We are a small firm that builds field equipment to order, mostly for mountain rescue teams.
We need a tracked outdoor rescue rover that searches steep, wet ground ahead of the team and carries kit to a casualty.

1. Twelve a year, each for one team. Teams must be able to add their own lamps and sensors later without altering the structure.
2. Carry 10 kg of kit, lashed on top. Drive at 1 m/s on the level. Climb, descend, turn and stop on 20 degree grass slopes with that load, and climb a 100 mm step.
3. Pass over a rock 200 mm high and 500 mm wide between the tracks.
4. Search for 2.5 hours on one charge, from -10 to 40 °C.
5. Enclosures to IP65. Wade through 100 mm of water.
6. Fit a van bay 1,100 mm wide, 1,000 mm long and 1,300 mm high. At most 65 kg without kit, so that four people can carry it.
7. The operator is out of sight. He needs a fixed forward view, and a second view that turns through 270 degrees and tilts from straight down to 20 degrees above level. He must be able to speak to the casualty. Aerials of the control link stand at least 700 mm above the ground.
8. Stop by a button on the machine and by radio. Hold on a 20 degree slope when power fails. Let people push it when it is dead. Stay in radio contact for an hour after the drive supply fails.
9. When reversing, sense an obstacle or a drop behind. Those sensors must be adjustable in height by 60 mm, by hand.
10. A damaged track, with its drive, is exchanged on site with hand tools and without opening the electronics.

The designer's answer:

**What the hill asks of each track**

I size at the limits: 65 kg plus 10 kg is 736 N. A 100 mm step should meet the belt below its axle, so I put the axles 110 mm up and make the track 220 mm high. The belt's pitch radius is then 90 mm. A 20 degree slope pulls back with 252 N, which is 11.3 N m at each sprocket. Rolling resistance of a tenth of the ground load, fair for grass, makes it 14.4 N m. A quarter, for soft ground, makes it 19.1 N m.

Turning on the spot adds 0.7 × 736 N × 0.565 m / 4 = 73 N m of scrub. Over 850 mm between the tracks that is 86 N a side, or 7.7 N m. Turning on the slope therefore needs about 22 N m for seconds.

A 220 W brushless motor gives 0.7 N m at 3,000 rpm. Through 28:1 at 82% that is 16 N m rated, with 32 N m at peak. The sprocket turns at 107 rpm and moves 565 mm of belt a turn, so the rover does 1.01 m/s.

**Keeping the middle open**

A closed hull between the tracks would be lower and lighter. With its floor just above 200 mm, though, every rock slightly over the limit would strike the electronics. I choose two hollow walls and a deck that bridges them. The battery cases hang outside the walls above the belts. Belt top at 220 mm, a case 265 mm high over its rim and 45 mm of room in all put the deck at 530 mm. The control housing hangs under the deck with its floor at 410 mm, and the tunnel is 612 mm wide between screw heads. The price is a higher centre of gravity. Midway along the belts, it would have to lie 282.5 / tan 20° = 776 mm up to tip on 20 degrees, well above the deck, while both drives sit inside the belts.

The frame is 30 mm slotted aluminium profile. A welded tube frame would be stiffer for its weight, but every team's extra lamp would mean drilling it. Slots take an M6 nut at any point, slid in from an open end.

**Where the motors go**

The simplest drive is a gearmotor on the sprocket's axis. The sprocket's hub fills the belt there, so the 140 mm long gearmotor would stand inward, 110 mm past a 30 mm wall. Two of them leave about 400 mm of tunnel, and the rock needs 500. So each motor lies inside its belt loop, ahead of the sprocket, with a 14:1 planetary gearhead. A 2:1 roller chain in the hollow wall brings the torque back. At peak the chain pulls 32 N m / 36.5 mm = 880 N, about a tenth of what an 06B chain breaks at. The drive shaft has its own two 6004 bearings, so belt tension bypasses the gearhead. The motor's plate slides 10 mm in slots to tension the chain.

There is no suspension. At 1 m/s I accept that, and design the idler for the blow. I put a kerb strike at 3.3 kN, an estimate still to be tested. The idler's bearings sit close to the fork's arms, so the 12 mm stainless axle sees 1.86 kN × 11.7 mm / 169 mm³ = 129 MPa. With bearings 88 mm over all, as in the road rollers, the inner one would stand 38 mm from its arm, and 1.44 kN × 38 mm / 169 mm³ = 324 MPa is well past the steel's yield of 240. The idler slides 50 mm back, so the endless belt goes on from the side.

A spring brake of 1 N m on each motor holds 28 N m at the sprocket, against the 11.3 needed. A latching lever, reached through the outer plate's window, opens it for pushing. A contact under the lever keeps the drives off until it is shut. Downhill, full or cold packs refuse charge. At 1 m/s, (252 - 69) N × 0.82 / 2 is 75 W a side, which then goes to a resistor on the housing's wall, rated 100 W.

**Eyes, ears and aerials**

A fixed camera stands on the left post. The right post carries a pan and tilt head of two waterproof servos. The camera weighs 130 g, so even 34 mm off the tilt axis it asks 0.04 N m of a servo rated 0.5. I estimate the head's first mode near 50 Hz, and the cleats strike at 28.5 Hz. That needs a test.

A 28.6 mm tube mast lifts the control radios in a nylon box, which lets the receiver's aerials work inside it. Taking 3 kg for the box and a 5 g jolt, 147 N × 368 mm is 54 N m where the tube leaves its foot, or 62 MPa. Sideways, at the upper cross bolt's holes just inside the foot, it can reach about 95 MPa, a third of the alloy's yield. Fatigue at the edges of those holes has still to be worked out. Three of the foot's four screws go into frame rails.

Two ultrasonic rangefinders sit on a bar across the rear, one looking back and one down. With two hand knobs slack the bar hangs on straps and slides 70 mm. A reel, clamped by a knob of its own, lifts one end and a cam buckle the other.

**Making twelve a year**

Nothing here justifies a mould. Covers, deck, battery cases and plates are laser-cut 5052 sheet, folded where needed, from 0.91 mm for the inner covers to 4.76 mm for the track plates. Rails are sawn. Shafts, hubs and rollers are turned, and the sprockets are milled from acetal plate. Shapes that would need many folds or welds, such as the chain case and radio box, are printed in nylon powder and painted to seal them. Belts, chains, motors, bearings and most electronics are bought; the power board is our own.

**Sealed, and still serviceable**

Lids close on 3 mm closed-cell foam, squeezed to 2 mm by hard stops. Every lead plugs into the control housing from outside, so it is tested on the bench and goes up closed, on eight screws. Branch fuses are reached through a hatch in its floor. Motor leads run up inside the walls, and a tray carries leads across the tunnel.

Assembly starts with the top frame, legs and posts. Then come the finished track modules, walls and batteries, deck, mast, control housing, lead tray, rear bar and cameras. To take a module off, one removes the chain cover with its eight M4 screws, undoes four M6 bolts from the tunnel and three plugs at the motor, and draws the leads back through the track plate once their split grommets are out.

**Against the brief**

1. Adding equipment: met on the posts and the rear bar, where a nut slides in once an end cap is pulled. The frame's other rails have closed ends, so a nut there means taking a fitting off first. No socket is spare, so added lamps and sensors need their own battery.
2. Payload: four lashing eyes and an upturned front rim hold the 10 kg; lashing to be tested. Speed: 1.01 m/s at the motor's rated 3,000 rpm and 24 V; near the end of a charge the packs give less, so that is to be tested. Slope: the torque is there on grass, 14.4 of 16 N m to climb and 22 of 32 for seconds to turn; grip on wet grass to be tested. Stopping downhill: not shown. Button and radio cut the drives before the brakes bite. By the assumptions under 9, a rover at 1 m/s then reaches 1.7 m/s and needs 1.6 m, so the drives must hold it until the brakes bite, or its downhill speed must be capped. Soft ground exceeds the rating, so long soft climbs need pauses. How long the motors bear 19.1 N m has to be worked out, and the buyer asked whether pauses will do. Step: the belts lead the walls by at least 10 mm up to 140 mm; grip to be tested.
3. Rock: met, but narrowly. A rangefinder's lead loops down to about 220 mm at the rear bar, and would snag first, so it must be tied up closer to the bar.
4. Run time: met on paper. Mostly level driving takes an assumed average of 160 W, or 400 Wh in 2.5 hours, but steep searches take more. Steady climbing takes 321 N × 1 m/s / 0.82 = 391 W at the motors' shafts. With motors and drivers at an assumed 85%, 40 W for the electronics and 22 W for the coils of brakes and contactor, that is 522 W from the packs. Half up and half down, with cold packs taking nothing back, averages (522 + 62) / 2 = 292 W, and 292 W × 2.5 h = 730 Wh. The two packs hold 2 × 25.2 V × 25 Ah = 1,260 Wh, which is 4.3 hours of that, or 2.4 hours of climbing alone. At -10 °C they must still give 58% of it. Steep searches and capacity at -10 °C are to be tested. How hot the closed housing gets at 40 °C, with 150 W from the resistors downhill, has to be worked out. The price is a charge of over six hours at 8 A.
5. IP65 and wading: to be tested.
6. Size: met, 1,000 wide and 1,182 high. Length is 890, or about 905 with the camera turned to the right and tilted. It then reaches about 15 mm past the bumpers, where a tree trunk could hit it, so the bumpers need blocks at least that much deeper. Mass: estimated at 52 to 60 kg; to be weighed.
7. Views: met, 300 degrees of pan and -90 to +25 of tilt, though post and mast block part of the rear, and the front rail hides about half of the view straight down unless the head is turned to the right; the buyer must say if that is enough. Speech: a loudspeaker on the deck; audibility to be tested. The voice comes by the LTE router, so a way for it without mobile cover has to be found. Control aerials: met, the lowest tip is at 820 mm. The video aerial stays near the deck; if tests show that its 5.7 GHz picture doesn't reach an operator out of sight, it must go up the mast.
8. Button, radio stop and brakes: met on paper. If the radio stop acted through the autopilot alone and that hung, nobody could stop an unseen rover. So the receiver itself holds closed a relay on the power board, in series with the button. The rover then halts wherever the receiver loses its link, even if the data radio still hears, so that range is to be tested. Pushing: missed. A dead rover turns its motors through 28:1; the force is to be tested. On the slope 252 - 69 = 183 N can pull it out of people's hands, so the levers must lose their latch, and be held open by a grip that brakes when let go. How one grip works both levers, with hands clear of the running belts, has to be worked out. Backup: 54 Wh at about 40 W is 1.3 hours, and an hour at -10 °C needs 74% of it; to be tested.
9. Rear sensors: height met. The travel is 70 mm, and as plain clamp screws would need a hex key, bar and reel have hand knobs. Whether these stay tight while the tracks shake them is to be tested. Sensing an obstacle: missed. The sensor that looks back stands 306 mm up at its lowest and may miss low stones. It must be tilted down to catch a lying casualty too, at an angle that has to be worked out by trial behind both tracks, as it sits left of the middle. Sensing a drop: missed where the edge runs aslant, and otherwise to be tested. The sensor that looks down stands only about 80 mm behind the belts' last contact with the ground, so reversing near an edge must be slow. The operator can't see the edge, so the autopilot must stop by itself when either sensor warns, and cap reverse speed at 0.1 m/s; neither is in the model yet. I assume 0.3 s until the brakes bite, and a grip of 0.5. The drives must hold the speed until then, since a rover let go would gain 183 N / 75 kg = 2.4 m/s each second. Backing down 20 degrees, the rover then runs on for 0.1 m/s × 0.3 s = 30 mm, and brakes within 0.1² / (2 × 9.81 × (0.5 cos 20° - sin 20°)) = 0.004 m. That is 34 mm, and leaves 46 mm for the width of the sensor's beam. But the left track's middle lies 485 mm beside that sensor, so an edge more than atan(46 / 485) = 5 degrees aslant gets under the track before the rover stops. A sensor must look down behind each track; how the bar carries them has to be worked out.
10. Track exchange: met by layout; time to be tested.

Nothing is costed yet.

**It can still run into people**

The model that follows has neither the brake grip, nor the tilt of the sensor that looks back, nor a sensor that looks down behind each track yet. It also lacks the autopilot's own stop, its cap on reverse speed, and a proven stop downhill. All of these hold up its release, for safety.

design.py (build123d, millimetres) builds the pieces and their assembly, and ends with product, the parts list, where each made piece names the folder of its shop programs. Its other words: bodies: what moves as one, the first standing still; joins: how the copies of a body hold; joints: a tree, each at 0 in the pose drawn; holds_by: the pair that keeps a setting, or hand, or load; stops: copies that meet at the end of a range; couples: gears, screws, belts and cables; rolls: how it runs on the floor; cables: drawn only; order: each copy with the way it comes from, and how far; show: about six seconds of the product at work; along: threaded on before the wire is fixed; slings: cloth or cord fast to two bodies; carries: the load of its use; yearly: how many are made in a year; spec: the ratings, loads, sizes and flows of such a product; drives: what moves each axis; tools: tool points with their payload. Part 1 of 5:

FILE: design.py
"""Tracked outdoor two rubber tracks, two hollow side walls and a deck that bridges the tunnel.

x runs to the rover's right, y forward, z up. A size that ends in _u is a distance from the middle plane, on either side.
"""
import math
from collections import defaultdict

from build123d import *


# ---------------------------------------------------------------- stock and threads
cover_t, case_t, skin_t, radio_plate_t, deck_t, bracket_t, plate_t = 0.91, 1.21, 1.52, 1.9, 2.28, 3.04, 4.76  # sheet gauges
panel_t, housing_lid_t = skin_t, case_t
gasket_t, gasket_gap = 3, 2  # closed-cell foam, EPDM or in grease NBR, squeezed by a third until the cover meets hard stops
# under screw heads, glands and sockets: across, and thick as fitted
seal_size = {4: (9, 1), 6: (14, 1.5), 12: (15, 1), 16: (19, 1), 20: (24, 1), 22: (28, 1)}
stop_d = {4: 7.9, 6: 12}  # the stops in a gasket, round its screws
pitch_of = {3: 0.5, 4: 0.7, 5: 0.8, 6: 1, 8: 1.25}
tap_drill = {3: 2.5, 4: 3.3, 5: 4.2, 6: 5, 8: 6.8}
clear = {3: 3.4, 4: 4.5, 5: 5.5, 6: 6.6, 8: 9}
clinch_hole, stud_hole = {4: 5.4, 6: 8.7}, 5
standoff_hole, standoff_h, blind_standoff_h = {3: 4.2, 4: 7.1}, 8, 10
insert_d = 5  # M4 heat-set inserts
tapping_pilot = 3.3  # for 4.2 mm tapping screws in PA12 and acetal
grommet_hole, big_grommet_hole, power_grommet_hole = 12, 16, 25
# Round plugs to IEC 61076-2 and their like: coupling thread, outside, length, and the thread of their socket in a wall
round_plugs = {"motor": (20, 24, 40, 20), "battery": (20, 24, 40, 20), "switch": (20, 24, 40, 20), "sensor": (12, 15, 24, 12),
               "backup": (12, 15, 24, 12), "brake": (8, 11, 22, 12), "unit": (8, 11, 22, 12),
               "coax": (6.35, 9, 20, None)}  # SMA, 1/4-36 UNS
socket_back, socket_flange, socket_neck, socket_thread = 12, 3, 2, 8
tie_hole, tie_h, tie_loop = 6.5, 15, 8.4  # push-mount cable ties; tie_h: from the sheet to the middle of the loop

# ---------------------------------------------------------------- frame: 30 x 30 profile with 8 mm slots
bar = 30
slot_w, lip_t, slot_depth, core_d = 8.2, 2.2, 9, 6.8
seat_d, seat_depth = 14, 9.5  # counterbores for cap screws
core_thread = 22
wall_u, wall_half = 325, 375
wall_in, wall_out = wall_u - bar / 2, wall_u + bar / 2
rail_z = 515
rail_under, rail_top = rail_z - bar / 2, rail_z + bar / 2
rail_rear = -390
rear_rail_y, mid_rail_y, front_rail_y = -265, -15, wall_half - bar / 2
leg_y, leg_foot = wall_half - cover_t - bar / 2, 84
post_y, post_h = {-1: 330, 1: 270}, 290  # the gimbal's post stands further back, to give its head room
mast_rail_x = 30  # a short rail between the two cross rails takes the mast's tilting moment
rail_way, rail_way_d = -60, big_grommet_hole  # the leads of mast and loudspeaker pass through the middle rail here
corner_size, corner_hole, corner_t = 28, 18, 4
gusset_size, gusset_holes = 115, (50, 100)

# ---------------------------------------------------------------- side walls and battery cases
cover_bottom, cover_top, cover_flange = 35, 499.5, 31.5
nose_y, nose_z = 340, 80  # both lower corners are raked back, so that the belts meet a step first
hatch_z, hatch_opening = (38, 246), (338, 52, 230)  # the chain cover, and the opening behind it: half its length, low, high
hatch_screws = [(y, z) for y in (-330, -110, 110, 330) for z in (45, 238)]
panel_bottom, panel_top, panel_flange, panel_half = 229, 499, 20, 373
panel_screws_z = (249, 306, 422, 479)
cover_screws_z = {-1: (125, 185, 385, 470), 1: (125, 185)}  # rear and front edge
bumper_z, bumper_holes, bumper_len, bumper_depth = 330, (-55, 55), 165, 45
bumper_block, bumper_block_wall = 28.575, 1.6  # square tube that sets the fenders 30 ahead of cameras and lamps
lamp_z, lamp_grommet_y = 306, 322
case_y, case_z = -108, 370.5
case_len, case_high, case_depth, case_flange = 273, 233, 50, 16
case_mounts = [(a, b) for a in (-112, 112) for b in (-100, 100)]
case_gland_z, case_vent_z, case_gland_depth = 450, 310, 23
main_fuse_at, main_fuse_size, main_fuse_ear = (62, 88), (56, 26, 28), 36  # above the pack
pack_len, pack_high, pack_t, pack_ear, pack_drop = 212, 164, 47, 114, 22  # 7S5P of 21700 cells
pack_entry = (-296, 262)  # y and z at which the battery lead enters the wall

# ---------------------------------------------------------------- tracks
track_u, track_w, track_h = 425, 150, 220
axle_z = track_h / 2
sprocket_y, wheelbase = -280, 565
idler_y = sprocket_y + wheelbase
sprocket_teeth, track_pitches = 16, 48
pitch_r, wheel_r, carcass_r = 90, 86, 93
track_hole = (20, 24)  # along and across: the sprocket's teeth enter these
lug_in, lug_out, lug_h = 12, 25, 12  # guide lugs inside the belt
plate_bottom, plate_top = 37, 228
plate_face, outer_plate_u = wall_out + plate_t, 488
plate_gap = outer_plate_u - plate_face
module_bolts_z = (100, 210)  # four bolts release a track module
disc_t, wheel_half_w, rim_t, web_t, web_at = 19.05, 46, 4.5, 6, 28
wheel_boss_d, hub_d, wheel_pcd = 80, 40, 64
window_d, window_pcd = 28, 112
sprocket_window_d, sprocket_window_pcd = 34, 120
boss_hole_d, boss_hole_pcd = 14, 60  # between the bolts, to save weight
bolt_sleeve, bolt_sleeve_hole = (9.525, 6.6), 9.6  # outside and bore
tooth_tip_r, tooth_root_w, tooth_tip_w, tooth_fillet = 97, 14, 8, 3.5
roller_r, roller_waist_r, roller_bore = 32, 18, 25
roller_z = axle_z - wheel_r + roller_r
roller_y = (sprocket_y + 188, idler_y - 188)
wheel_bearing = (12, 32, 10)  # 6201-2RS
bearing_span = 88  # over the two bearings of a roller
idler_span, idler_ring = 124, (16, 4)  # the idler's bearings lie close to the fork's arms, so that a kerb hardly bends its axle
sleeve_d = 15.875
shaft_bearing = (20, 42, 12)  # 6004-2RS
metal_press, plastic_press, seat_press, stack_play = 0.02, 0.1, 0.01, 0.3  # bores N7 in aluminium, shaft seats k6
shaft_d, shaft_start = 25, 313
seat_play, shaft_short, shaft_thread = 0.02, 0.3, 20  # the outer bearing slides onto a g6 seat, and an end screw clamps it
end_washer = (8.4, 24, 2)  # ISO 7093 M8
hub_flange, hub_len = 10, 68
hub_start = track_u - web_at - web_t - hub_flange
hub_key, wheel_key = (8, 7, 50), (6, 6, 16)  # DIN 6885: width, height, length
clip_groove_d, clip_groove_w = 23.9, 1.3  # DIN 471, 25 mm
housing_pilot, housing_flange, housing_body, housing_pcd = (48, 4.5), (72, 8), (50, 21), 60
housing_mouth = 35
spacer_d, spacers = 15.875, [(-165, 147), (-165, 84), (40, 70)]
beam_y, beam_section, beam_screws = 82, (15.875, 25.4), (-7, 7)
bridge_back, fork_play, fork_arm_h = 114, 0.4, 36  # the fork that pushes the idler
fork_width = plate_gap - 2 * fork_play
slack, take_up, slot_play = 50, 15, 0.3  # the belt's lugs clear the rims when the idler is 38 back
skid_at, skid_len, skid_top = (25, 183), 270, 194.5  # skids carry the edges of the belt's top run
skid_screws = [(y, 0) for y in (15 - skid_len / 2, 0, skid_len / 2 - 15)]
motor_y, motor_z = -14.4, 125  # a new chain of 74 links sags 4 here
motor_travel = (-2, 8)  # in its slots, which take up 2.3 % of wear
motor_plate, motor_bolts = (92, 86), [(a, b) for a in (-24, 24) for b in (-31, 31)]
ring_land, ring_cord, ring_groove = (79, 73, 7.5), 2, (2.7, 1.5)  # the O-ring under it lies round all five slots, over the whole travel
gear_ratio, gearhead_pilot, gearhead_pcd, pinion_room = 14, 40, 52, 28
chain_pitch, chain_links, chain_teeth, chain_u = 9.525, 74, (24, 12), 327  # ISO 606 06B
chain_room, chain_case_wall, chain_case_depth, chain_case_land = 43.5, 2, 30.2, 6  # the chain runs in grease in a closed case
chain_case_nose, chain_vent_z = 42, 16  # beyond the pinion; its membrane vent lies above the wading depth
chain_case_screws = [(x, s * y) for x, y in ((-38, 38), (80, 54), (165, 54), (280, 54)) for s in (-1, 1)]
socket_rise = 15  # the motor's sockets point forward and so many degrees up
# y at which each lead passes the track plate, and a hole that its plug passes
motor_ways, motor_way_z = {"motor": (98, power_grommet_hole), "brake": (126, big_grommet_hole), "sensor": (150, big_grommet_hole)}, 155

# ---------------------------------------------------------------- deck and control housing
deck_rear, deck_front, deck_lip = -280, 222, 24
lashing_eyes = [(x, y) for x in (-15, 215) for y in (25, 195)]  # round the payload's place
deck_top = rail_top + deck_t
deck_screws = ([(s * wall_u, y) for s in (-1, 1) for y in (-215, 60, 200)] + [(x, rear_rail_y) for x in (-220, 0, 220)]
               + [(x, mid_rail_y) for x in (-150, 150)] + [(mast_rail_x, -130)])  # the last also holds the compass post
tub_y, tub_w, tub_len, tub_floor, tub_flange = (rear_rail_y + mid_rail_y) / 2, 556, 220, 410, 26
tub_h = rail_under - housing_lid_t - gasket_gap - tub_floor
tub_inside, tub_front = tub_floor + skin_t, tub_y + tub_len / 2
tub_hangers = [(x, y - tub_y) for x in (-288, -96, 96, 288) for y in (rear_rail_y, mid_rail_y)]
tub_seam_screws = [(s * 293, y) for s in (-1, 1) for y in (-62, 0, 62)]
entry_z = 440  # every lead from the walls, posts and deck plugs into the housing's front wall at this height
entry_sockets = {"motor": 255, "brake": 222, "sensor": 196, "battery": 150}  # u
# y at which each lead leaves the hollow wall, and a hole that its plug passes
entry_exits = {"motor": (44, power_grommet_hole), "brake": (70, big_grommet_hole), "sensor": (92, big_grommet_hole),
               "battery": (118, power_grommet_hole), "branch": (144, big_grommet_hole)}
post_entry = (277, 480)  # y and z at which a post's leads enter the wall, behind the gusset
# a tray between the walls carries these leads, and its sloping front keeps branches off them and off the plugs
lead_tray_y, lead_tray_z, lead_tray_rise, lead_tray_lip, lead_tray_tab = (40, 156), entry_z - tie_h, 62, 12, 22
branch_u = 7  # where each side's branch enters the loom plug
# u and y of its ties, and whether the lead runs across the rover there
lead_tray_ties = [(230, entry_exits["branch"][0], True), (90, entry_exits["branch"][0], True), (branch_u, 70, False),
                  (230, entry_exits["battery"][0], True), (entry_sockets["battery"], 60, False)]
loom_window, loom_screws, loom_reach = (120, 28), [(a, b) for a in (-68, 68) for b in (-10, 10)], 46
vent_z = 477
floor_socket = (-70, -215)
driver_at, driver_holes = (225, -185), [(a, b) for a in (-30, 30) for b in (-50, 50)]
junction_at, junction_holes = (150, -108), [(0, -24), (0, 24)]
contactor_y, contactor_holes = -119, [(-26, 0), (26, 0)]
strip_y, strip_holes = -80, [(-100, 0), (100, 0)]
# the strip's blade fuses face down, through a window in the floor that a hatch closes
fuse_count, fuse_pitch, fuse_window, fuse_hatch = 11, 14, (160, 22), (186, 52)
fuse_hatch_screws = [(a, b) for a in (-55, 55) for b in (-19, 19)]
resistor_at, resistor_size, resistor_ear = (-130, 461), (120, 42, 8), 68  # y and z on each end wall
autopilot_at, pad_size = (-125, -200), (40, 70, 6)
tray_at, tray_size = (58, -195), (212, 102)
tray_feet = [(a, b) for a in (-82, 20, 96) for b in (-24, 24)]
tray_z = tub_floor + blind_standoff_h
board_at, board_edges, board_t = (22, -184), (-62, 50, -62, 40), 1.6  # left, right, rear and front
board_holes = [(a, b) for a in (board_edges[0] + 5, board_edges[1] - 5) for b in (board_edges[2] + 5, board_edges[3] - 5)]
board_plugs = {"battery": (-47, -14), "backup": (-47, -43.5), "stop": (-43.75, 33), "contactor": (-12, 33), "left brake": (8.5, 33),
               "right brake": (26.5, 33), "control": (43, 18.25), "5 V": (43, -2), "12 V": (43, -21), "12 V aux": (43, -42)}
computer_x, computer_holes = 115, [(a, b) for a in (-24, 24) for b in (-34, 34)]

# ---------------------------------------------------------------- crossbar and its straps
crossbar_y, crossbar_z, crossbar_right = -wall_half - bar / 2, 275, 455
crossbar_lift = 70  # with its two knobs slack it hangs on the straps, and slides up the rear legs' slots
strap_w, strap_t, strap_y = 20, 1.5, -401.5  # strap_y: the face that lies on the lugs
lug_x, lug_eye, lug_foot = {-1: -210, 1: 285}, 24, 11.5
reel_w, reel_h, reel_reach, reel_r, reel_d = 126, 40, 42, 10, 25.4
reel_y = strap_y - strap_t - reel_r
reel_wrap, reel_ring, reel_play = 250, (12, 4), 0.3  # degrees of strap on the spool; its journal
buckle_down, buckle_len, buckle_tail, tab_drop = 55, 34, 22, 2  # from the upper screw; the buckle's own tab lies under the strap's tail
rangefinder_x, rangefinder_holes = (-145, 60), (-31, 31)

# ---------------------------------------------------------------- mast and radio box
mast_y, mast_d, mast_wall, mast_len = -45, 28.575, 1.6, 470
foot_d, foot_t, foot_boss, foot_h, foot_square, foot_bolts = 100, 8, 42, 60, 60, (24, 46)
foot_set_screws = (16, 53)  # they take the play out of the socket
clamp_back, clamp_r, clamp_ear, clamp_t, clamp_z = 30, 21, 32, 19.05, (920, 974)
clamp_slit, clamp_pinch, clamp_screws = 7, 23.5, (-12, 12)
box_y, box_z, box_len, box_high, box_depth, box_wall = -17.5, 960, 205, 285, 132, 2.5
box_pad, limiter_d = 2.5, 10  # steel sleeves take the clamp screws' force off the nylon
box_back = clamp_back + box_pad
door_t, door_screws = 11, [(a, b) for a in (-92, 0, 92) for b in (-132, 0, 132) if a or b]
pane_size, pane_at, pane_lap, tape_t = (114, 200, 2), (71, 5), 6, 0.5  # at: from the box's back and above its middle
box_sockets = {"unit": 52, "sensor": 102}  # for receiver and radio, from the box's back
dome_at = (12.5, 45)
stub_at = [(33, 100), (27, -78)]  # antennas on the door, one up and one down
radio_x, radio_feet = -40, [(a, b) for a in (-32, 32) for b in (-75, 75)]
receiver_at = (56, 62)
mast_entry = (-100, -80)

# ---------------------------------------------------------------- fittings on the deck
backup_at, backup_size, backup_lid_t = (-250, -10), (100, 120, 40), 9
backup_feet = [(a, b) for a in (-42, 42) for b in (-34, 34)]
backup_screws = [(a, b) for a in (-43, 43) for b in (-53, 53)]
backup_cell, backup_cell_y, backup_wall = (70, 84, 36.5), -14.5, 3
backup_port, backup_vent, backup_lead_z = (26, 43), (-22, 16), 31  # a sealed socket in its floor, and a vent in its front
backup_fuse_at, backup_fuse_size, backup_fuse_ear = (4, 38, 20), (20, 14, 17), 13
handle_d, handle_span, handle_h, handle_r = 7.938, 76, 41, 16
fin_at, plinth_size, plinth_feet = (-78, 100), (104, 60, 35), [(-40, 0), (40, 0)]
# hood, loudspeaker, video transmitter and router are screwed from above, through ears, into nuts clinched in the deck
ear_w, ear_t = 12, 3
hood_at, hood_feet = (-20, -170), [(0, -44), (0, 44)]
# height, left and right end, half the depth
hood_rows = [(0, -39, 38, 36), (10, -39, 38, 36), (24, -39, 38, 36), (40, -39, 38, 36), (58, -43, 37, 36),
             (72, -56, 36, 35), (86, -78, 32, 34), (100, -98, 25, 31), (112, -78, 17, 26),
             (124, -52, 6, 19), (134, -35, -6, 11), (138, -28, -12, 7), (140, -25, -16, 4)]
speaker_at, speaker_holes, speaker_socket = (hood_at[0], hood_at[1] + 8), [(-26, 0), (26, 0)], (12, -28)
stub_post_at, stub_post_h = (mast_rail_x + corner_hole + bar / 2, -130), 118
shelf_z, shelf_reach, shelf_w, shelf_screws_z = 641, 110, 50, (598, 620)
compass_x, compass_holes = 117, [(-18, 0), (18, 0)]
video_at, video_size, video_holes = (132, -130), (84, 62, 64), [(34, -38), (-34, 38)]
router_at, router_size, router_holes = (250, -120), (92, 104, 24), [(-30, -59), (30, 59)]
socket_x, socket_z, video_antenna_z = {"video": -20, "router": -12, "antenna": 12}, 12, 44  # in their fronts
# stop button, main switch and charging socket stand on the deck, over a sealed box
controls_at, controls_size = (268, 126), (56, 150, 48)
controls_y, switch_depth = {"stop": 43, "switch": -3, "charge": -45}, 27
controls_screws = [(a, b) for a in (-20.5, 20.5) for b in (-67.5, 67.5)]
controls_sockets = {"stop": ("unit", 28), "switch": ("switch", 22)}  # in the box's side, so far under the deck
controls_tie, backup_deck_hole, port_y = (90, controls_at[1] + controls_y["switch"]), 22, 12
deck_ports = {"speaker": (speaker_at[0] - speaker_socket[0], speaker_at[1] + speaker_socket[1]), "fin": fin_at,
              **{name: ((video_at if name == "video" else router_at)[0] + x, port_y) for name, x in socket_x.items()}}
rod_d, rod_y, rod_x, rod_z, rod_tip_z, rod_bend = 5.4, 390, (-150, -386), 580, 458, 12
disc_d, sight_disc_t, disc_z = 70, 5, 466

# ---------------------------------------------------------------- cameras
camera_size, camera_z, camera_x = (44, 68, 44), 719, -374
camera_rear_holes, camera_base_holes = [(12, -15), (12, 1)], [(0, -10), (0, 10)]
camera_plate_z, marker_z, marker_x = (700, 736), 790, -372
pan_at, pan_z, tilt_z = (284, 380), 690, 728
servo_size, servo_nose, horn_t = (28, 46, 34), 12, 4
servo_holes, horn_holes = [(a, b) for a in (-8, 8) for b in (6, -28)], [(-7, 0), (7, 0), (0, -7), (0, 7)]
yoke_wall, yoke_back = 3, 14
gimbal_screws_z, guard_screws_z = (672, 720), (780, 804)
guard_top, guard_under, guard_ties = 821, 803, (-14, -85)  # the camera's lead swings under it; its ties, from the pan axis
yoke_clips = {"servo": ((-3, -26), (0, 1, 0)), "camera": ((-10, -8), (1, 0, 0))}  # on the yoke's top, and the way through each
gimbal_camera_u = 52  # from the pan axis
post_leads, tie_z = 8, {-1: [605, 660], 1: [605, 753]}  # the leads run 8 off a post's rear face, under cable ties


# ================================================================ sketches and cuts that many pieces share
def outline(corners, plane=Plane.XY):
    """A closed sketch through corners (x, y) or (x, y, radius)."""
    ends = []
    for before, here, after in zip(corners[-1:] + corners[:-1], corners, corners[1:] + corners[:1]):
        point, radius = Vector(here[:2]), here[2] if len(here) > 2 else 0
        back, on = (Vector(before[:2]) - point).normalized(), (Vector(after[:2]) - point).normalized()
        half = math.radians(back.get_angle(on)) / 2
        leg = radius / math.tan(half)
        crown = point + (back + on).normalized() * (radius / math.sin(half) - radius) if radius else None
        ends.append((point + back * leg, crown, point + on * leg))
    with BuildSketch(plane) as sketch:
        with BuildLine():
            for (start, middle, end), following in zip(ends, ends[1:] + ends[:1]):
                if middle is not None:
                    ThreePointArc(start, middle, end)
                if (following[0] - end).length > 1e-6:
                    Line(end, following[0])
        make_face()
    return sketch.sketch


def folded(points, t, plane, radius=None):
    """The section of sheet t thick, bent along the middle line through points, at an inside radius of t."""
    points, radius, sides = [Vector(p) for p in points], radius or t, ([], [])
    ways = [(b - a).normalized() for a, b in zip(points, points[1:])]
    for point, come, go in zip(points, ways[:1] + ways, ways + ways[-1:]):
        turn = round(come.cross(go).Z)
        left = (Vector(-come.Y, come.X) + Vector(-go.Y, go.X)) / (1 + come.dot(go))
        for side, sign in zip(sides, (1, -1)):
            corner = point + left * (sign * t / 2)
            side.append((corner.X, corner.Y, abs(turn) * (radius if turn == sign else radius + t)))
    return outline(sides[0] + sides[1][::-1], plane)


def pad(sketch, way, start, end, mode=Mode.ADD):
    """Extrudes a sketch along a direction, from start to end."""
    extrude(sketch.moved(Location(Vector(way) * start)), amount=end - start, dir=way, mode=mode)


def block(x0, x1, y0, y1, z0, z1, radius=0, mode=Mode.ADD):
    """A box between its six faces, with rounded upright edges."""
    pad(outline([(x0, y0, radius), (x1, y0, radius), (x1, y1, radius), (x0, y1, radius)]), UP, min(z0, z1), max(z0, z1), mode)


def rounds(way, points, d, start, end, mode=Mode.ADD):
    """Cylinders along x, y or z from start to end; points gives the two other coordinates, in the order x, y, z."""
    plane = {RIGHT: Plane.YZ, AHEAD: Plane.XZ, UP: Plane.XY}[way]
    with BuildSketch(plane) as sketch:
        with Locations(*points):
            Circle(d / 2)
    pad(sketch.sketch, way, min(start, end), max(start, end), mode)


def holes(way, points, d, start, end):
    rounds(way, points, d, start, end, Mode.SUBTRACT)


def ears(points, t=ear_t):
    """Flat ears on z = 0, each from a unit's middle out to its M4 hole; they point along x or y."""
    for x, y in points:
        root = (x, 0) if abs(y) > abs(x) else (0, y)
        with BuildSketch() as ear:
            SlotCenterPoint(((x + root[0]) / 2, (y + root[1]) / 2), (x, y), ear_w)
        pad(ear.sketch, UP, 0, t)
    holes(UP, points, clear[4], 0, t)


def spin(half_section, mode=Mode.ADD):
    """Revolves (radius, z) corners about z."""
    revolve(outline(half_section, Plane.XZ), axis=Axis.Z, mode=mode)


def drill_depth(size, thread):
    return thread + 3 * pitch_of[size]


def tapped(size, thread, *mouths):
    """Blind tapped holes; a mouth is a point and the way into the piece."""
    core, deep = tap_drill[size] / 2, drill_depth(size, thread)
    for point, way in mouths:
        section = [(0, 0), (size / 2, 0), (size / 2, thread), (core, thread), (core, deep), (0, deep + 0.6 * core)]
        revolve(place(point, way) * outline(section, Plane.XZ), axis=Axis(point, way), mode=Mode.SUBTRACT)


def circle_of(pcd, count, start=0, centre=(0, 0)):
    return [(centre[0] + pcd / 2 * math.cos(a), centre[1] + pcd / 2 * math.sin(a))
            for a in (math.radians(start + 360 * k / count) for k in range(count))]


def shifted(points, by):
    return [(x + by[0], y + by[1]) for x, y in points]


def place(point, z=(0, 0, 1), x=None):
    """Where a piece's origin lies, and where its z and x point."""
    return Location(Plane(origin=point, z_dir=z, x_dir=x or ((0, 1, 0) if abs(Vector(z).X) > 0.9 else (1, 0, 0))))


RIGHT, AHEAD, UP = (1, 0, 0), (0, 1, 0), (0, 0, 1)
LEFT, BACK, DOWN = (-1, 0, 0), (0, -1, 0), (0, 0, -1)
CUT = Mode.SUBTRACT


# ================================================================ frame
def profile_corners():
    """The outline of the 30 x 30 profile, counter-clockwise."""
    h, w, under, floor = bar / 2, slot_w / 2, bar / 2 - lip_t, bar / 2 - slot_depth
    half_slot = [(h, w, 0.6), (under, w, 0.6), (under, 8.25, 0.4), (9.4, 8.25, 0.4), (floor, 4.85, 0.4)]
    side = [(x, -y, r) for x, y, r in half_slot] + half_slot[::-1] + [(h, h, 2)]
    return [((x, -y, -x, y)[k], (y, x, -y, -x)[k], r) for k in range(4) for x, y, r in side]


corner_voids, corner_void_d = [(a, b) for a in (-11.6, 11.6) for b in (-11.6, 11.6)], 4.4


def profile(length):
    """Slotted profile along z from 0."""
    pad(outline(profile_corners()), UP, 0, length)
    holes(UP, [(0, 0)], core_d, 0, length)
    holes(UP, corner_voids, corner_void_d, 0, length)


def seated_holes(heights, size, side=1):
    """Holes across a profile, with the seat for a cap screw's head on its +y or -y side."""
    holes(AHEAD, [(0, z) for z in heights], clear[size], -bar / 2, bar / 2)
    holes(AHEAD, [(0, z) for z in heights], seat_d, side * (bar / 2 - seat_depth), side * bar / 2)


side_rail_len, side_rail_holes, side_rail_thread = wall_half - rail_rear, [e * leg_y - rail_rear for e in (-1, 1)], 20
post_holes = [y - rail_rear for y in post_y.values()]  # one rail serves either side
leg_len, leg_holes = rail_under - leg_foot, [z - leg_foot for z in module_bolts_z]
crossbar_len, crossbar_holes = crossbar_right + wall_out, [wall_out + s * wall_u for s in (-1, 1)]


def make_side_rail():
    with BuildPart() as rail:
        profile(side_rail_len)
        seated_holes(side_rail_holes, 8)
        seated_holes(post_holes, 8, -1)
        holes(UP, [(0, 0)], 8, 0, side_rail_thread)
    return rail.part


def make_cross_rail():
    with BuildPart() as rail:
        profile(2 * wall_in)
    return rail.part


def make_middle_rail():
    with BuildPart() as rail:
        profile(2 * wall_in)
        holes(RIGHT, [(0, wall_in + rail_way)], rail_way_d, -bar / 2, bar / 2)
    return rail.part


def make_mast_rail():
    with BuildPart() as rail:
        profile(tub_len)
    return rail.part


def make_leg():
    with BuildPart() as leg:
        profile(leg_len)
        seated_holes(leg_holes, 6)
        holes(UP, [(0, 0)], 8, leg_len - core_thread, leg_len)
    return leg.part


def make_post():
    with BuildPart() as post:
        profile(post_h)
        holes(UP, [(0, 0)], 8, 0, core_thread)
    return post.part


def make_compass_post():
    with BuildPart() as post:
        profile(stub_post_h)
    return post.part


def make_crossbar():
    with BuildPart() as crossbar:
        profile(crossbar_len)
        holes(AHEAD, [(0, z) for z in crossbar_holes], clear[6], -bar / 2, bar / 2)
    return crossbar.part


gusset_points = [(d, bar / 2) for d in gusset_holes] + [(bar / 2, d) for d in gusset_holes]


def make_gusset():
    # Ties a front leg to the front rail
    with BuildPart() as gusset:
        pad(outline([(0, 0, 3), (gusset_size, 0, 3), (gusset_size, bar, 3), (bar, gusset_size, 3), (0, gusset_size, 3)]), UP, 0, bracket_t)
        holes(UP, gusset_points, clear[6], 0, bracket_t)
    return gusset.part


control_at = {name: (controls_at[0], controls_at[1] + y) for name, y in controls_y.items()}
deck_nuts = (shifted(hood_feet, hood_at) + shifted(speaker_holes, speaker_at) + shifted(video_holes, video_at)
             + shifted(router_holes, router_at))


def make_deck():
    t, lip_half, relief = deck_t, wall_in - 12, 4
    feet = shifted(backup_feet, backup_at) + shifted(plinth_feet, fin_at) + shifted(controls_screws, controls_at)
    with BuildPart() as deck:
        block(-wall_out, wall_out, deck_rear, deck_front, 0, t, 5)
        block(-lip_half - relief, lip_half + relief, deck_front - 2 * t - 2, deck_front, 0, t, mode=CUT)
        # a rim turned up stiffens the front edge, and stops the payload
        edge = deck_front - t / 2
        pad(folded([(deck_front - 20, t / 2), (edge, t / 2), (edge, deck_lip)], t, Plane.YZ), RIGHT, -lip_half, lip_half)
        holes(UP, deck_screws + lashing_eyes + shifted(foot_screws[1:], (0, mast_y)), clear[6], 0, t)
        holes(UP, shifted(foot_screws[:1], (0, mast_y)), clinch_hole[6], 0, t)  # the one that has no rail under it
        holes(UP, feet, clear[4], 0, t)
        holes(UP, deck_nuts, clinch_hole[4], 0, t)
        holes(UP, [(0, mast_y)], 6, 0, t)  # drains the mast
        holes(UP, list(deck_ports.values()), grommet_hole, 0, t)
        holes(UP, shifted([backup_port], backup_at), backup_deck_hole, 0, t)
        holes(UP, [controls_tie], tie_hole, 0, t)
        holes(UP, [mast_entry], big_grommet_hole, 0, t)
        holes(UP, [control_at["stop"]], 22.3, 0, t)  # IEC 60947-5-1 panel hole
        holes(UP, [control_at["switch"], control_at["charge"]], 16.3, 0, t)
    return deck.part


# ================================================================ side walls
def edge_holes_z(end):
    """Heights of the holes in an inner cover's rear (-1) or front (1) flange."""
    others = [] if end < 0 else [bumper_z + d for d in bumper_holes] + [rail_top - d for d in gusset_holes]
    return [*cover_screws_z[end], *others]


def raked(inset, top, radius=0):
    """A wall's side view up to top, inset from its ends and from its sill."""
    half, bottom = wall_half - inset, cover_bottom + inset
    right = [(nose_y - inset / 2, bottom, radius), (half, nose_z + inset / 2, radius), (half, top, radius)]
    return right + [(-y, z, r) for y, z, r in right[::-1]]


# the lead tray's floor and slope: where each starts on the sheet's middle, its direction, its length, and its screws along it
tray_mid_z = lead_tray_z - cover_t / 2
lead_tray_runs = [(Vector(0, lead_tray_y[0], tray_mid_z), Vector(AHEAD), lead_tray_y[1] - lead_tray_y[0], (20, 96)),
                  (Vector(0, lead_tray_y[1], tray_mid_z), Vector(0, 1, 1).normalized(), lead_tray_rise * math.sqrt(2), (56,))]
lead_tray_screws = [tuple(start + way * along + way.cross(Vector(RIGHT)) * (lead_tray_tab - 7))[1:]
                    for start, way, _, screws in lead_tray_runs for along in screws]


def make_right_inner_cover():
    """Wraps the legs from the tunnel's side, round an opening for the chain drive. x = 0 lies on the legs, z = 0 on the ground."""
    t, y, (half, low, high) = cover_t, wall_half - cover_t / 2, hatch_opening
    relief = 3
    with BuildPart() as cover:
        pad(folded([(cover_flange, -y), (-t / 2, -y), (-t / 2, y), (cover_flange, y)], t, Plane.XY), UP, nose_z + relief, cover_top)
        pad(outline(raked(3.5 * t, nose_z + 10), Plane.YZ), RIGHT, -t, 0)
        # the sill and its two ramps are turned under the track plate
        keel = [Vector(0, *point) for point in ((-wall_half, nose_z), (-nose_y, cover_bottom), (nose_y, cover_bottom), (wall_half, nose_z))]
        for start, end in zip(keel, keel[1:]):
            way = (end - start).normalized()
            sill = folded([(-t / 2, 10), (-t / 2, t / 2), (bar + plate_t, t / 2)], t, Plane(start, RIGHT, -way))
            pad(sill, way, relief, (end - start).length - relief)
        # the top edge is turned in between the legs
        block(-t, 0, -half - 3, half + 3, cover_top - 2.5 * t, cover_top, mode=CUT)
        pad(folded([(-t / 2, cover_top - 10), (-t / 2, cover_top - t / 2), (10, cover_top - t / 2)], t, Plane.XZ), AHEAD, -half, half)
        pad(outline([(-half, low, 14), (half, low, 14), (half, high, 8), (-half, high, 8)], Plane.YZ), RIGHT, -t, 0, CUT)
        holes(RIGHT, hatch_screws + lead_tray_screws, clinch_hole[4], -t, 0)
        holes(RIGHT, [(end * leg_y, z) for end in (-1, 1) for z in module_bolts_z], 12, -t, 0)  # the module's bolts come out here
        holes(UP, [(bar / 2, -250), (bar / 2, 250)], 8, cover_bottom, cover_bottom + t)  # drains
        for end in (-1, 1):
            holes(AHEAD, [(bar / 2, z) for z in edge_holes_z(end)], clear[6], end * (wall_half - t), end * wall_half)
        with BuildSketch(Plane.XZ) as slot:  # its ends stop the crossbar's screw
            with Locations((bar / 2, crossbar_z + crossbar_lift / 2)):
                SlotOverall(crossbar_lift + 6, clear[6], rotation=90)
        pad(slot.sketch, BACK, wall_half - t, wall_half, CUT)
        for exit_y, hole in entry_exits.values():
            holes(RIGHT, [(exit_y, entry_z)], hole, -t, 0)
        holes(RIGHT, [post_entry], big_grommet_hole, -t, 0)
    return cover.part


def make_left_inner_cover():
    with BuildPart() as cover:
        add(mirror(make_right_inner_cover(), Plane.YZ, mode=Mode.PRIVATE))
    return cover.part


def make_chain_cover():
    """Comes off by itself, for the chain case, the leads and every screw on the track plate's inner face. x is the rover's y, y its z."""
    with BuildPart() as cover:
        pad(outline(raked(hatch_z[0] - cover_bottom, hatch_z[1], 4)), UP, 0, cover_t)
        holes(UP, hatch_screws, clear[4], 0, cover_t)
    return cover.part


def make_lead_tray():
    # Spans the tunnel ahead of the control housing; it is open at the rear, where a hand reaches the plugs
    t, (rear, knee), half, relief = cover_t, lead_tray_y, wall_in - cover_t, 4
    nose, top = knee + lead_tray_rise, tray_mid_z + lead_tray_rise
    section = [(rear, tray_mid_z - lead_tray_lip), (rear, tray_mid_z), (knee, tray_mid_z), (nose, top), (nose, top + lead_tray_lip)]
    with BuildPart() as tray:
        pad(folded(section, t, Plane.YZ), RIGHT, 3.5 * t - half, half - 3.5 * t)
        for start, way, length, _ in lead_tray_runs:
            for s in (-1, 1):
                tab = folded([(s * (half - 10), 0), (s * (half - t / 2), 0), (s * (half - t / 2), -lead_tray_tab)], t,
                             Plane(start, RIGHT, -way))
                pad(tab, way, relief, length - relief)
        holes(RIGHT, lead_tray_screws, clear[4], -half, half)
        holes(UP, [(s * u, y) for u, y, _ in lead_tray_ties for s in (-1, 1)], tie_hole, lead_tray_z - t, lead_tray_z)
    return tray.part


def make_bumper_block():
    h, inside = bumper_block / 2, bumper_block / 2 - bumper_block_wall
    with BuildPart() as tube:
        block(-h, h, -h, h, -bumper_len / 2, bumper_len / 2)
        block(-inside, inside, -inside, inside, -bumper_len / 2, bumper_len / 2, mode=CUT)
        holes(AHEAD, [(0, z) for z in bumper_holes], clear[6], -h, h)
    return tube.part


pack_studs = [(-pack_ear, -pack_drop), (pack_ear, -pack_drop)]
fuse_studs = shifted([(-main_fuse_ear, 0), (main_fuse_ear, 0)], main_fuse_at)


def make_right_side_panel():
    """The outer skin above the track: a shallow channel between the legs. x = 0 lies on the legs, z = 0 on the ground."""
    t, between = panel_t, leg_y - bar / 2 - 8
    low, high = panel_bottom + t / 2, panel_top - t / 2
    with BuildPart() as panel:
        pad(folded([(t - panel_flange, low), (t / 2, low), (t / 2, high), (t - panel_flange, high)], t, Plane.XZ), AHEAD, -between, between)
        block(0, t, -panel_half, panel_half, panel_bottom + 2.5 * t, panel_top - 2.5 * t)
        for end in (-1, 1):
            block(0, t, end * (between + 3), end * panel_half, panel_bottom, panel_top)
        holes(RIGHT, [(end * leg_y, z) for end in (-1, 1) for z in panel_screws_z], clear[6], 0, t)
        holes(RIGHT, shifted(case_mounts, (case_y, case_z)), clear[5], 0, t)
        behind_case = [(case_y + a * 120, case_z + b * 84, 10) for a, b in ((-1, -1), (1, -1), (1, 1), (-1, 1))]  # saves weight
        pad(outline(behind_case, Plane.YZ), RIGHT, 0, t, CUT)
        holes(RIGHT, [pack_entry], power_grommet_hole, 0, t)
        holes(RIGHT, [(lamp_grommet_y, lamp_z)], grommet_hole, 0, t)
    return panel.part


def make_left_side_panel():
    with BuildPart() as panel:
        add(mirror(make_right_side_panel(), Plane.YZ, mode=Mode.PRIVATE))
    return panel.part


def flanged_tray(width, length, height, flange, t):
    """A tray of thin sheet, open toward +z, with a flange turned out all round."""
    # Its corners are welded shut and dressed before coating; they are drawn as folded, without the beads
    seam = 0.3
    for size, plane, way, run in ((width, Plane.XZ, AHEAD, length), (length, Plane.YZ, RIGHT, width)):
        wall, rim = size / 2 - t / 2, height - t / 2
        section = folded([(-size / 2 - flange, rim), (-wall, rim), (-wall, t / 2), (wall, t / 2), (wall, rim), (size / 2 + flange, rim)],
                         t, plane)
        pad(section, way, 2 * t - run / 2, run / 2 - 2 * t)
    for s in (-1, 1):
        block(s * (width / 2 - t), s * width / 2, t + seam - length / 2, length / 2 - t - seam, 2.5 * t, height - 2.5 * t)
        block(t + seam - width / 2, width / 2 - t - seam, s * (length / 2 - t), s * length / 2, 2.5 * t, height - 2.5 * t)
        block(-width / 2 - flange, width / 2 + flange, s * (length / 2 + 1.5 * t), s * (length / 2 + flange), height - t, height)
        block(s * (width / 2 + 1.5 * t), s * (width / 2 + flange), -length / 2 - t, length / 2 + t, height - t, height)


def rim_sheet(width, length, flange, t):
    block(-width / 2 - flange, width / 2 + flange, -length / 2 - flange, length / 2 + flange, 0, t, 3)


case_lid_screws = ([(a * (case_len / 2 + 9), b * 85) for a in (-1, 1) for b in (-1, 0, 1)]
                   + [(a * 105, b * (case_high / 2 + 9)) for a in (-1, 0, 1) for b in (-1, 1)])


def make_right_battery_case():
    """x forward, y up, open toward +z."""
    with BuildPart() as case:
        flanged_tray(case_len, case_high, case_depth, case_flange, case_t)
        holes(UP, case_mounts + pack_studs + fuse_studs, stud_hole, 0, case_t)  # flush studs keep the floor tight
        holes(UP, case_lid_screws, clinch_hole[4], case_depth - case_t, case_depth)
        holes(RIGHT, [(case_gland_z - case_z, case_gland_depth)], 16.3, -case_len / 2, case_t - case_len / 2)
        holes(RIGHT, [(case_vent_z - case_z, case_gland_depth)], 12.3, case_len / 2 - case_t, case_len / 2)  # pressure vent
    return case.part


def make_left_battery_case():
    with BuildPart() as case:
        add(mirror(make_right_battery_case(), Plane.YZ, mode=Mode.PRIVATE))
    return case.part


def make_battery_lid():
    with BuildPart() as lid:
        rim_sheet(case_len, case_high, case_flange, skin_t)
        holes(UP, case_lid_screws, clear[4], 0, skin_t)
    return lid.part


def make_battery_gasket():
    with BuildPart() as gasket:
        rim_sheet(case_len, case_high, case_flange + 1, gasket_t)
        block(-case_len / 2, case_len / 2, -case_high / 2, case_high / 2, 0, gasket_t, 3, CUT)
        holes(UP, case_lid_screws, stop_d[4] + 0.3, 0, gasket_t)
    return gasket.part


# ================================================================ track module
sprocket_at, motor_at = (sprocket_y, axle_z), (motor_y, motor_z)
housing_screws, gearhead_screws = circle_of(housing_pcd, 4, 45, sprocket_at), circle_of(gearhead_pcd, 4, 45)
housing_seat, gearhead_seat = housing_pilot[0] + 0.05, gearhead_pilot + 0.05
wheel_bolts, wheel_windows, boss_holes = circle_of(wheel_pcd, 4, 45), circle_of(window_pcd, 8, 22.5), circle_of(boss_hole_pcd, 4)
sprocket_windows = circle_of(sprocket_window_pcd, 8, 22.5)
chain_span = math.dist(sprocket_at, motor_at)
chain_cos, chain_sin = (motor_y - sprocket_y) / chain_span, (motor_z - axle_z) / chain_span
chain_case_nuts = shifted([(x * chain_cos - y * chain_sin, x * chain_sin + y * chain_cos) for x, y in chain_case_screws], sprocket_at)


def slots(points, travel, width):
    """Slots along x in a track plate, for something width across that moves from travel[0] to travel[1]."""
    with BuildSketch() as slot:
        with Locations(*shifted(points, (sum(travel) / 2, 0))):
            SlotCenterToCenter(travel[1] - travel[0], width)
    pad(slot.sketch, UP, 0, plate_t, CUT)


def track_plate_holes():
    """What both plates of a track share; x is the rover's y, and y its z."""
    holes(UP, [sprocket_at], housing_seat, 0, plate_t)
    holes(UP, housing_screws + [(beam_y, axle_z + d) for d in beam_screws], clear[5], 0, plate_t)
    holes(UP, [(y, roller_z) for y in roller_y], clear[6], 0, plate_t)
    holes(UP, spacers, clear[8], 0, plate_t)
    holes(UP, shifted(skid_screws, skid_at), clear[4], 0, plate_t)
    slots([(idler_y, axle_z)], (slot_play / 2 - slack, take_up - slot_play / 2), wheel_bearing[0] + slot_play)  # its ends stop the axle


def make_inner_track_plate():
    with BuildPart() as plate:
        pad(outline(raked(plate_bottom - cover_bottom, plate_top, 4)), UP, 0, plate_t)
        track_plate_holes()
        slots([motor_at], motor_travel, pinion_room)
        slots(shifted(motor_bolts, motor_at), motor_travel, clear[6])
        holes(UP, [(end * leg_y, z) for end in (-1, 1) for z in module_bolts_z], clinch_hole[6], 0, plate_t)
        holes(UP, chain_case_nuts, clinch_hole[4], 0, plate_t)
        for y, hole in motor_ways.values():
            holes(UP, [(y, motor_way_z)], hole, 0, plate_t)
    return plate.part


def make_outer_track_plate():
    """An open frame inside the belt; its windows shed mud, and let a hand reach brake lever and plugs, and a spanner the tension screw."""
    rear, front = sprocket_y - 41, idler_y + take_up + 24
    with BuildPart() as plate:
        pad(outline([(rear, axle_z - 41, 38), (-190, 68, 40), (-112, 41, 20), (112, 41, 20), (185, 58, 30), (232, 86, 40), (front, 86, 22),
                     (front, 134, 22), (232, 134, 40), (160, 190, 20), (-112, 190, 20), (-175, 160, 40), (rear, axle_z + 41, 38)]),
            UP, 0, plate_t)
        track_plate_holes()
        for window in ([(-232, 88), (-186, 88), (-186, 140), (-232, 138)], [(-146, 84), (-60, 74), (-60, 170), (-108, 170), (-146, 150)],
                       [(-44, 60), (16, 60), (28, 88), (74, 88), (74, 170), (-44, 170)],
                       [(98, 78), (180, 78), (180, 143), (150, 168), (98, 168)]):
            pad(outline([(*corner, 6) for corner in window]), UP, 0, plate_t, CUT)
    return plate.part


def make_belt_skid():
    """Keeps the slack top run off the motor and its leads; the origin lies on its middle screw."""
    top, end = skid_top - skid_at[1], skid_len / 2
    half = [(13, -6, 3), (23, 2.5, 5), (end - 36, 2.5, 5), (end - 26, -6, 3), (end, -6, 3), (end, 4, 3), (end - 20, top, 30)]
    with BuildPart() as skid:
        pad(outline(half + [(-x, y, r) for x, y, r in half[::-1]]), UP, 0, disc_t)
        holes(UP, skid_screws, tapping_pilot, 0, disc_t)
    return skid.part


sink_d, pilot_depth = 11.2, 3.2  # ISO 10642 M5; the gearhead's pilot


def ring_outline(grow):
    """So far outside the land that the motor plate's O-ring lies round."""
    with BuildSketch() as sketch:
        RectangleRounded(ring_land[0] + 2 * grow, ring_land[1] + 2 * grow, ring_land[2] + grow)
    return sketch.sketch


def motor_plate_blank():
    w, h = motor_plate
    with BuildPart() as plate:
        block(-w / 2, w / 2, -h / 2, h / 2, 0, plate_t, 12)
        holes(UP, [(0, 0)], pinion_room, 0, plate_t)
        holes(UP, motor_bolts, clinch_hole[6], 0, plate_t)
    return plate.part


def make_motor_plate():
    # Carries the gearmotor, and slides on the inner track plate to tension the chain; its O-ring seals that plate's slots
    groove_w, groove_depth = ring_groove
    with BuildPart() as plate:
        add(motor_plate_blank())
        pad(ring_outline(groove_w) - ring_outline(0), UP, 0, groove_depth, CUT)
        holes(UP, [(0, 0)], gearhead_seat, plate_t - pilot_depth, plate_t)
        with Locations(*[place((*point, 0), DOWN) for point in gearhead_screws]):
            CounterSinkHole(clear[5] / 2, sink_d / 2, counter_sink_angle=90)
    return plate.part


def chain_case_outline(grow):
    """Along x from the chain wheel's centre, round the pinion and the motor plate's screws."""
    r, front = chain_room + grow, chain_span + chain_case_nose + grow
    return outline([(-r, -r, r), (front, -r, 10 + grow), (front, r, 10 + grow), (-r, r, r)])


def make_chain_case():
    # Keeps grease in and muddy water out; z = 0 is the track plate's inner face
    # The fixed faces and threads that open into it (gearhead, bearing housing, two spacers) are set in anaerobic flange sealant
    rim = gasket_gap + 3
    with BuildPart() as case:
        pad(chain_case_outline(chain_case_wall), UP, gasket_gap, chain_case_depth)
        fillet(case.edges().group_by(Axis.Z)[-1], 2)
        pad(chain_case_outline(chain_case_land), UP, gasket_gap, rim)
        rounds(UP, chain_case_screws, 14, gasket_gap, rim)
        pad(chain_case_outline(0), UP, gasket_gap, chain_case_depth - chain_case_wall, CUT)
        holes(UP, chain_case_screws, 5.2, gasket_gap, rim)  # wide, as a long print shrinks unevenly
        holes(RIGHT, [(0, chain_vent_z)], 12.3, chain_span, chain_span + chain_case_nose + chain_case_wall)
    return case.part


def make_chain_gasket():
    # Closed-cell NBR foam on nitrile glue, which both bear the chain's grease
    with BuildPart() as gasket:
        pad(chain_case_outline(chain_case_land), UP, 0, gasket_t)
        pad(chain_case_outline(0), UP, 0, gasket_t, CUT)
    return gasket.part


def housing_section():
    (pilot, pilot_h), (flange, flange_h), (body, high) = housing_pilot, housing_flange, housing_body
    bore = (shaft_bearing[1] - metal_press) / 2
    outside = [(pilot / 2 - 0.5, -pilot_h), (pilot / 2, 0.5 - pilot_h), (pilot / 2, 0), (flange / 2 - 0.5, 0),
               (flange / 2, 0.5), (flange / 2, flange_h - 0.5),
               (flange / 2 - 0.5, flange_h), (body / 2, flange_h), (body / 2, high - 0.5), (body / 2 - 0.5, high)]
    return outside, [(bore + 0.5, high), (bore, high - 1), (bore, 0), (housing_mouth / 2, 0), (housing_mouth / 2, 0.5 - pilot_h),
                     (housing_mouth / 2 + 0.5, -pilot_h)]


def make_bearing_housing():
    # Takes a 6004 bearing over its shoulder, and a 25 x 42 x 7 lip seal in front of it
    with BuildPart() as housing:
        spin(sum(housing_section(), []))
        holes(UP, circle_of(housing_pcd, 4, 45), 5, 0, housing_flange[1])
    return housing.part


# along the drive shaft, from its inboard end
shaft_len = outer_plate_u - shaft_short - shaft_start
shaft_shoulders = (plate_face + shaft_bearing[2] - shaft_start, outer_plate_u - shaft_bearing[2] - shaft_start)
shaft_grooves = (hub_start - shaft_start - clip_groove_w, hub_start + hub_len - shaft_start)
# key, its middle along the shaft, the shaft's radius there, depth of the keyway
shaft_keys = [(wheel_key, 10, shaft_bearing[0] / 2, 3.5), (hub_key, hub_start + hub_len / 2 - shaft_start, shaft_d / 2, 4)]


def shaft_section():
    tight, loose, r, (a, b) = (shaft_bearing[0] + seat_press) / 2, (shaft_bearing[0] - seat_play) / 2, shaft_d / 2, shaft_shoulders
    return [(tight - 0.8, 0), (tight, 0.8), (tight, a), (r - 0.6, a), (r, a + 1), (r, b - 1), (r - 0.6, b), (loose, b),
            (loose, shaft_len - 0.8), (loose - 0.8, shaft_len)]


def make_drive_shaft():
    # Runs in two 6004 bearings, with the chain wheel on its inboard end and the hub between two circlips
    with BuildPart() as shaft:
        spin([(0, 0), *shaft_section(), (0, shaft_len)])
        tapped(8, shaft_thread, ((0, 0, shaft_len), DOWN))
        for z in shaft_grooves:
            spin([(clip_groove_d / 2, z), (shaft_d, z), (shaft_d, z + clip_groove_w), (clip_groove_d / 2, z + clip_groove_w)], CUT)
        for (width, _, length), middle, r, depth in shaft_keys:
            with BuildSketch(Plane.YZ) as keyway:
                with Locations((0, middle)):
                    SlotOverall(length, width, rotation=90)
            pad(keyway.sketch, RIGHT, r - depth, r, CUT)
    return shaft.part


hub_bore, hub_keyway = shaft_d + 0.02, shaft_d / 2 + 3.3
spigot_r = hub_d / 2 - 0.03


def sprocket_hub_section():
    r, bore = wheel_boss_d / 2, hub_bore / 2
    return ([(r - 0.5, 0), (r, 0.5), (r, hub_flange - 0.5), (r - 0.5, hub_flange), (spigot_r, hub_flange),
             (spigot_r, hub_len - 1), (spigot_r - 1, hub_len)],
            [(bore + 0.3, hub_len), (bore, hub_len - 0.3), (bore, 0.3), (bore + 0.3, 0)])


def make_sprocket_hub():
    # Keyed to the drive shaft; four bolts clamp the sleeves that drive sprocket and rims to its flange
    with BuildPart() as hub:
        spin(sum(sprocket_hub_section(), []))
        block(0, hub_keyway, -hub_key[0] / 2, hub_key[0] / 2, 0, hub_len, mode=CUT)
        holes(UP, wheel_bolts, 6, 0, hub_flange)
    return hub.part

def wheel_half_section():
    """From the face that lies on the middle disc; z is measured from the middle of the belt."""
    start, floor, bore, boss = disc_t / 2, web_at + web_t, hub_d / 2, wheel_boss_d / 2
    return ([(boss - 0.5, start), (boss, start + 0.5), (boss, web_at), (wheel_r - 2, web_at), (wheel_r, web_at + 2),
             (wheel_r, wheel_half_w - 1), (wheel_r - 1, wheel_half_w)],
            [(wheel_r - rim_t + 1, wheel_half_w), (wheel_r - rim_t - 2, floor), (bore + 0.5, floor), (bore, floor - 0.5),
             (bore, start + 0.5), (bore + 0.5, start)])


def make_wheel_half():
    """A dished rim that carries the belt beside its guide lugs; two make an idler, and two flank each sprocket."""
    with BuildPart() as wheel:
        spin(sum(wheel_half_section(), []))
        holes(UP, wheel_bolts, bolt_sleeve_hole, 0, wheel_half_w)
        holes(UP, wheel_windows, window_d, 0, wheel_half_w)
        holes(UP, boss_holes, boss_hole_d, 0, wheel_half_w)
    return wheel.part


def make_sprocket():
    """The belt lies on its rim, and its teeth enter the belt's central row of holes."""
    root = wheel_r - 1
    with BuildPart() as sprocket:
        with BuildSketch() as disc:
            Circle(wheel_r)
            with PolarLocations(0, sprocket_teeth):
                Polygon((root, -tooth_root_w / 2), (tooth_tip_r, -tooth_tip_w / 2), (tooth_tip_r, tooth_tip_w / 2),
                        (root, tooth_root_w / 2), align=None)
            corners = disc.vertices().filter_by(lambda v: abs(v.Y) > 1e-6).group_by(lambda v: round(math.hypot(v.X, v.Y)))
            fillet(corners[0], tooth_fillet)
            fillet(disc.vertices().filter_by(lambda v: math.hypot(v.X, v.Y) > tooth_tip_r), 2)
        extrude(amount=disc_t)
        holes(UP, [(0, 0)], hub_d, 0, disc_t)
        holes(UP, wheel_bolts, bolt_sleeve_hole, 0, disc_t)
        holes(UP, sprocket_windows, sprocket_window_d, 0, disc_t)
        holes(UP, boss_holes, boss_hole_d, 0, disc_t)
    return sprocket.part


def bearing_bores(half_length, span, press):
    """The inside of a wheel for two 6201 bearings, from its +z end down."""
    seat, floor = (wheel_bearing[1] - press) / 2, span / 2 - wheel_bearing[2]
    half = [(seat + 0.5, half_length), (seat, half_length - 0.8), (seat, floor), (roller_bore / 2, floor)]
    return half + [(r, -z) for r, z in half[::-1]]


fork_start, fork_end = plate_face + fork_play, outer_plate_u - fork_play
idler_end = fork_end - plate_t - stack_play - idler_ring[1]
idler_start, idler_middle = idler_end - idler_span, idler_end - idler_span / 2
idler_disc = (track_u - disc_t / 2 - idler_middle, track_u + disc_t / 2 - idler_middle)  # along the hub, from its middle


def idler_hub_section():
    end, r, (a, b) = idler_span / 2, wheel_boss_d / 2, idler_disc
    return ([(spigot_r - 1, -end), (spigot_r, 1 - end), (spigot_r, a), (r - 0.5, a), (r, a + 0.5), (r, b - 0.5), (r - 0.5, b),
             (spigot_r, b), (spigot_r, end - 1), (spigot_r - 1, end)], bearing_bores(end, idler_span, metal_press))


def make_idler_hub():
    # Holds two 6201 bearings, and a rim on each side of its disc
    with BuildPart() as hub:
        spin(sum(idler_hub_section(), []))
        holes(UP, wheel_bolts, bolt_sleeve_hole, *idler_disc)
        holes(UP, boss_holes, boss_hole_d, *idler_disc)
    return hub.part


def roller_section():
    half = [(roller_waist_r, web_at - 2), (roller_r - 1, web_at), (roller_r, web_at + 1), (roller_r, wheel_half_w - 1),
            (roller_r - 1, wheel_half_w)]
    return [(r, -z) for r, z in half[::-1]] + half, bearing_bores(wheel_half_w, bearing_span, plastic_press)


def make_road_roller():
    """Its waist clears the belt's guide lugs; its shoulders keep it between the bearings when heat eases their fit."""
    with BuildPart() as roller:
        spin(sum(roller_section(), []))
    return roller.part


axle_r, axle_thread = (wheel_bearing[0] - 0.02) / 2, 13  # f7: the inner rings stand still, and slide on
bearings_start, bearings_end = track_u - bearing_span / 2, track_u + bearing_span / 2
idler_axle_start = wall_out - stack_play
roller_axle_len, idler_axle_len = plate_gap, outer_plate_u + plate_t + stack_play - idler_axle_start


def roller_axle_section():
    r, shoulder, end = sleeve_d / 2, bearings_start - plate_face, roller_axle_len
    return [(r - 0.5, 0), (r, 0.5), (r, shoulder - 0.3), (r - 0.3, shoulder), (axle_r, shoulder), (axle_r, end - 0.6), (axle_r - 0.6, end)]


def make_roller_axle():
    # Screwed between the track plates
    with BuildPart() as axle:
        spin([(0, 0), *roller_axle_section(), (0, roller_axle_len)])
        tapped(6, axle_thread, ((0, 0, 0), UP), ((0, 0, roller_axle_len), DOWN))
    return axle.part


def idler_axle_section():
    r, a, b, end = sleeve_d / 2, fork_start + plate_t - idler_axle_start, idler_start - idler_axle_start, idler_axle_len
    return [(axle_r - 0.6, 0), (axle_r, 0.6), (axle_r, a), (r - 0.3, a), (r, a + 0.3), (r, b - 0.3), (r - 0.3, b),
            (axle_r, b), (axle_r, end - 0.6), (axle_r - 0.6, end)]


def make_idler_axle():
    # Its ends slide in the slots of both track plates, and a wide washer on each end ties the plates together
    with BuildPart() as axle:
        spin([(0, 0), *idler_axle_section(), (0, idler_axle_len)])
        tapped(6, axle_thread, ((0, 0, 0), UP), ((0, 0, idler_axle_len), DOWN))
    return axle.part


sleeve_bore = 12.2
sleeve_lengths = {"bearing": bearing_span - 2 * wheel_bearing[2], "roller": outer_plate_u - bearings_end - stack_play,
                  "idler": idler_span - 2 * wheel_bearing[2], "bolt": 2 * (web_at + web_t)}


def sleeve_section(length, d, bore):
    r = d / 2
    return [(r - 0.3, 0), (r, 0.3), (r, length - 0.3), (r - 0.3, length)], [(bore / 2, length), (bore / 2, 0)]


def sleeve(length, d=sleeve_d, bore=sleeve_bore):
    with BuildPart() as tube:
        spin(sum(sleeve_section(length, d, bore), []))
    return tube.part


def make_bearing_sleeve():
    return sleeve(sleeve_lengths["bearing"])


def make_roller_sleeve():
    return sleeve(sleeve_lengths["roller"])


def make_idler_sleeve():
    return sleeve(sleeve_lengths["idler"])


def make_bolt_sleeve():
    # Takes a wheel bolt's preload off the acetal, and is the sprocket's driving pin
    return sleeve(sleeve_lengths["bolt"], *bolt_sleeve)


spacer_thread = 18


def spacer_section():
    r = spacer_d / 2
    return [(r - 0.5, 0), (r, 0.5), (r, plate_gap - 0.5), (r - 0.5, plate_gap)]


def make_plate_spacer():
    with BuildPart() as spacer:
        spin([(0, 0), *spacer_section(), (0, plate_gap)])
        tapped(8, spacer_thread, ((0, 0, 0), UP), ((0, 0, plate_gap), DOWN))
    return spacer.part


bridge_len, beam_thread = fork_width - 2 * plate_t, 13


def cross_block(length, hole):
    """Flat bar along z, with two M5 in each end and a hole through its middle."""
    thick, high = beam_section
    with BuildPart() as cross:
        Box(thick, high, length)
        holes(RIGHT, [(0, 0)], hole, -thick / 2, thick / 2)
        tapped(5, beam_thread, *[((0, d, end * length / 2), (0, 0, -end)) for end in (-1, 1) for d in beam_screws])
    return cross.part


def make_tension_beam():
    # Fixed between the plates; the tension screw turns in it and pushes on it
    return cross_block(plate_gap, clear[8])


def make_fork_bridge():
    # Joins the fork's arms, and is the nut of the tension screw
    return cross_block(bridge_len, 8)


def make_fork_arm():
    # From the idler's axle back to the bridge; it also covers the slot in the plate
    with BuildPart() as arm:
        block(-bridge_back - 8, take_up + 9, -fork_arm_h / 2, fork_arm_h / 2, 0, plate_t, 8)
        holes(UP, [(0, 0)], wheel_bearing[0], 0, plate_t)
        with Locations(*[(-bridge_back, d, plate_t) for d in beam_screws]):
            CounterSinkHole(clear[5] / 2, sink_d / 2, counter_sink_angle=90)
    return arm.part


# ================================================================ control housing
def in_tub(points, at):
    return shifted(points, (at[0], at[1] - tub_y))


tub_floor_screws = ([p for s in (-1, 1) for p in in_tub(driver_holes, (s * driver_at[0], driver_at[1]))
                     + in_tub(junction_holes, (s * junction_at[0], junction_at[1]))]
                    + in_tub(contactor_holes, (0, contactor_y)) + in_tub(strip_holes, (0, strip_y)))
resistor_studs = shifted([(-resistor_ear, 0), (resistor_ear, 0)], resistor_at)
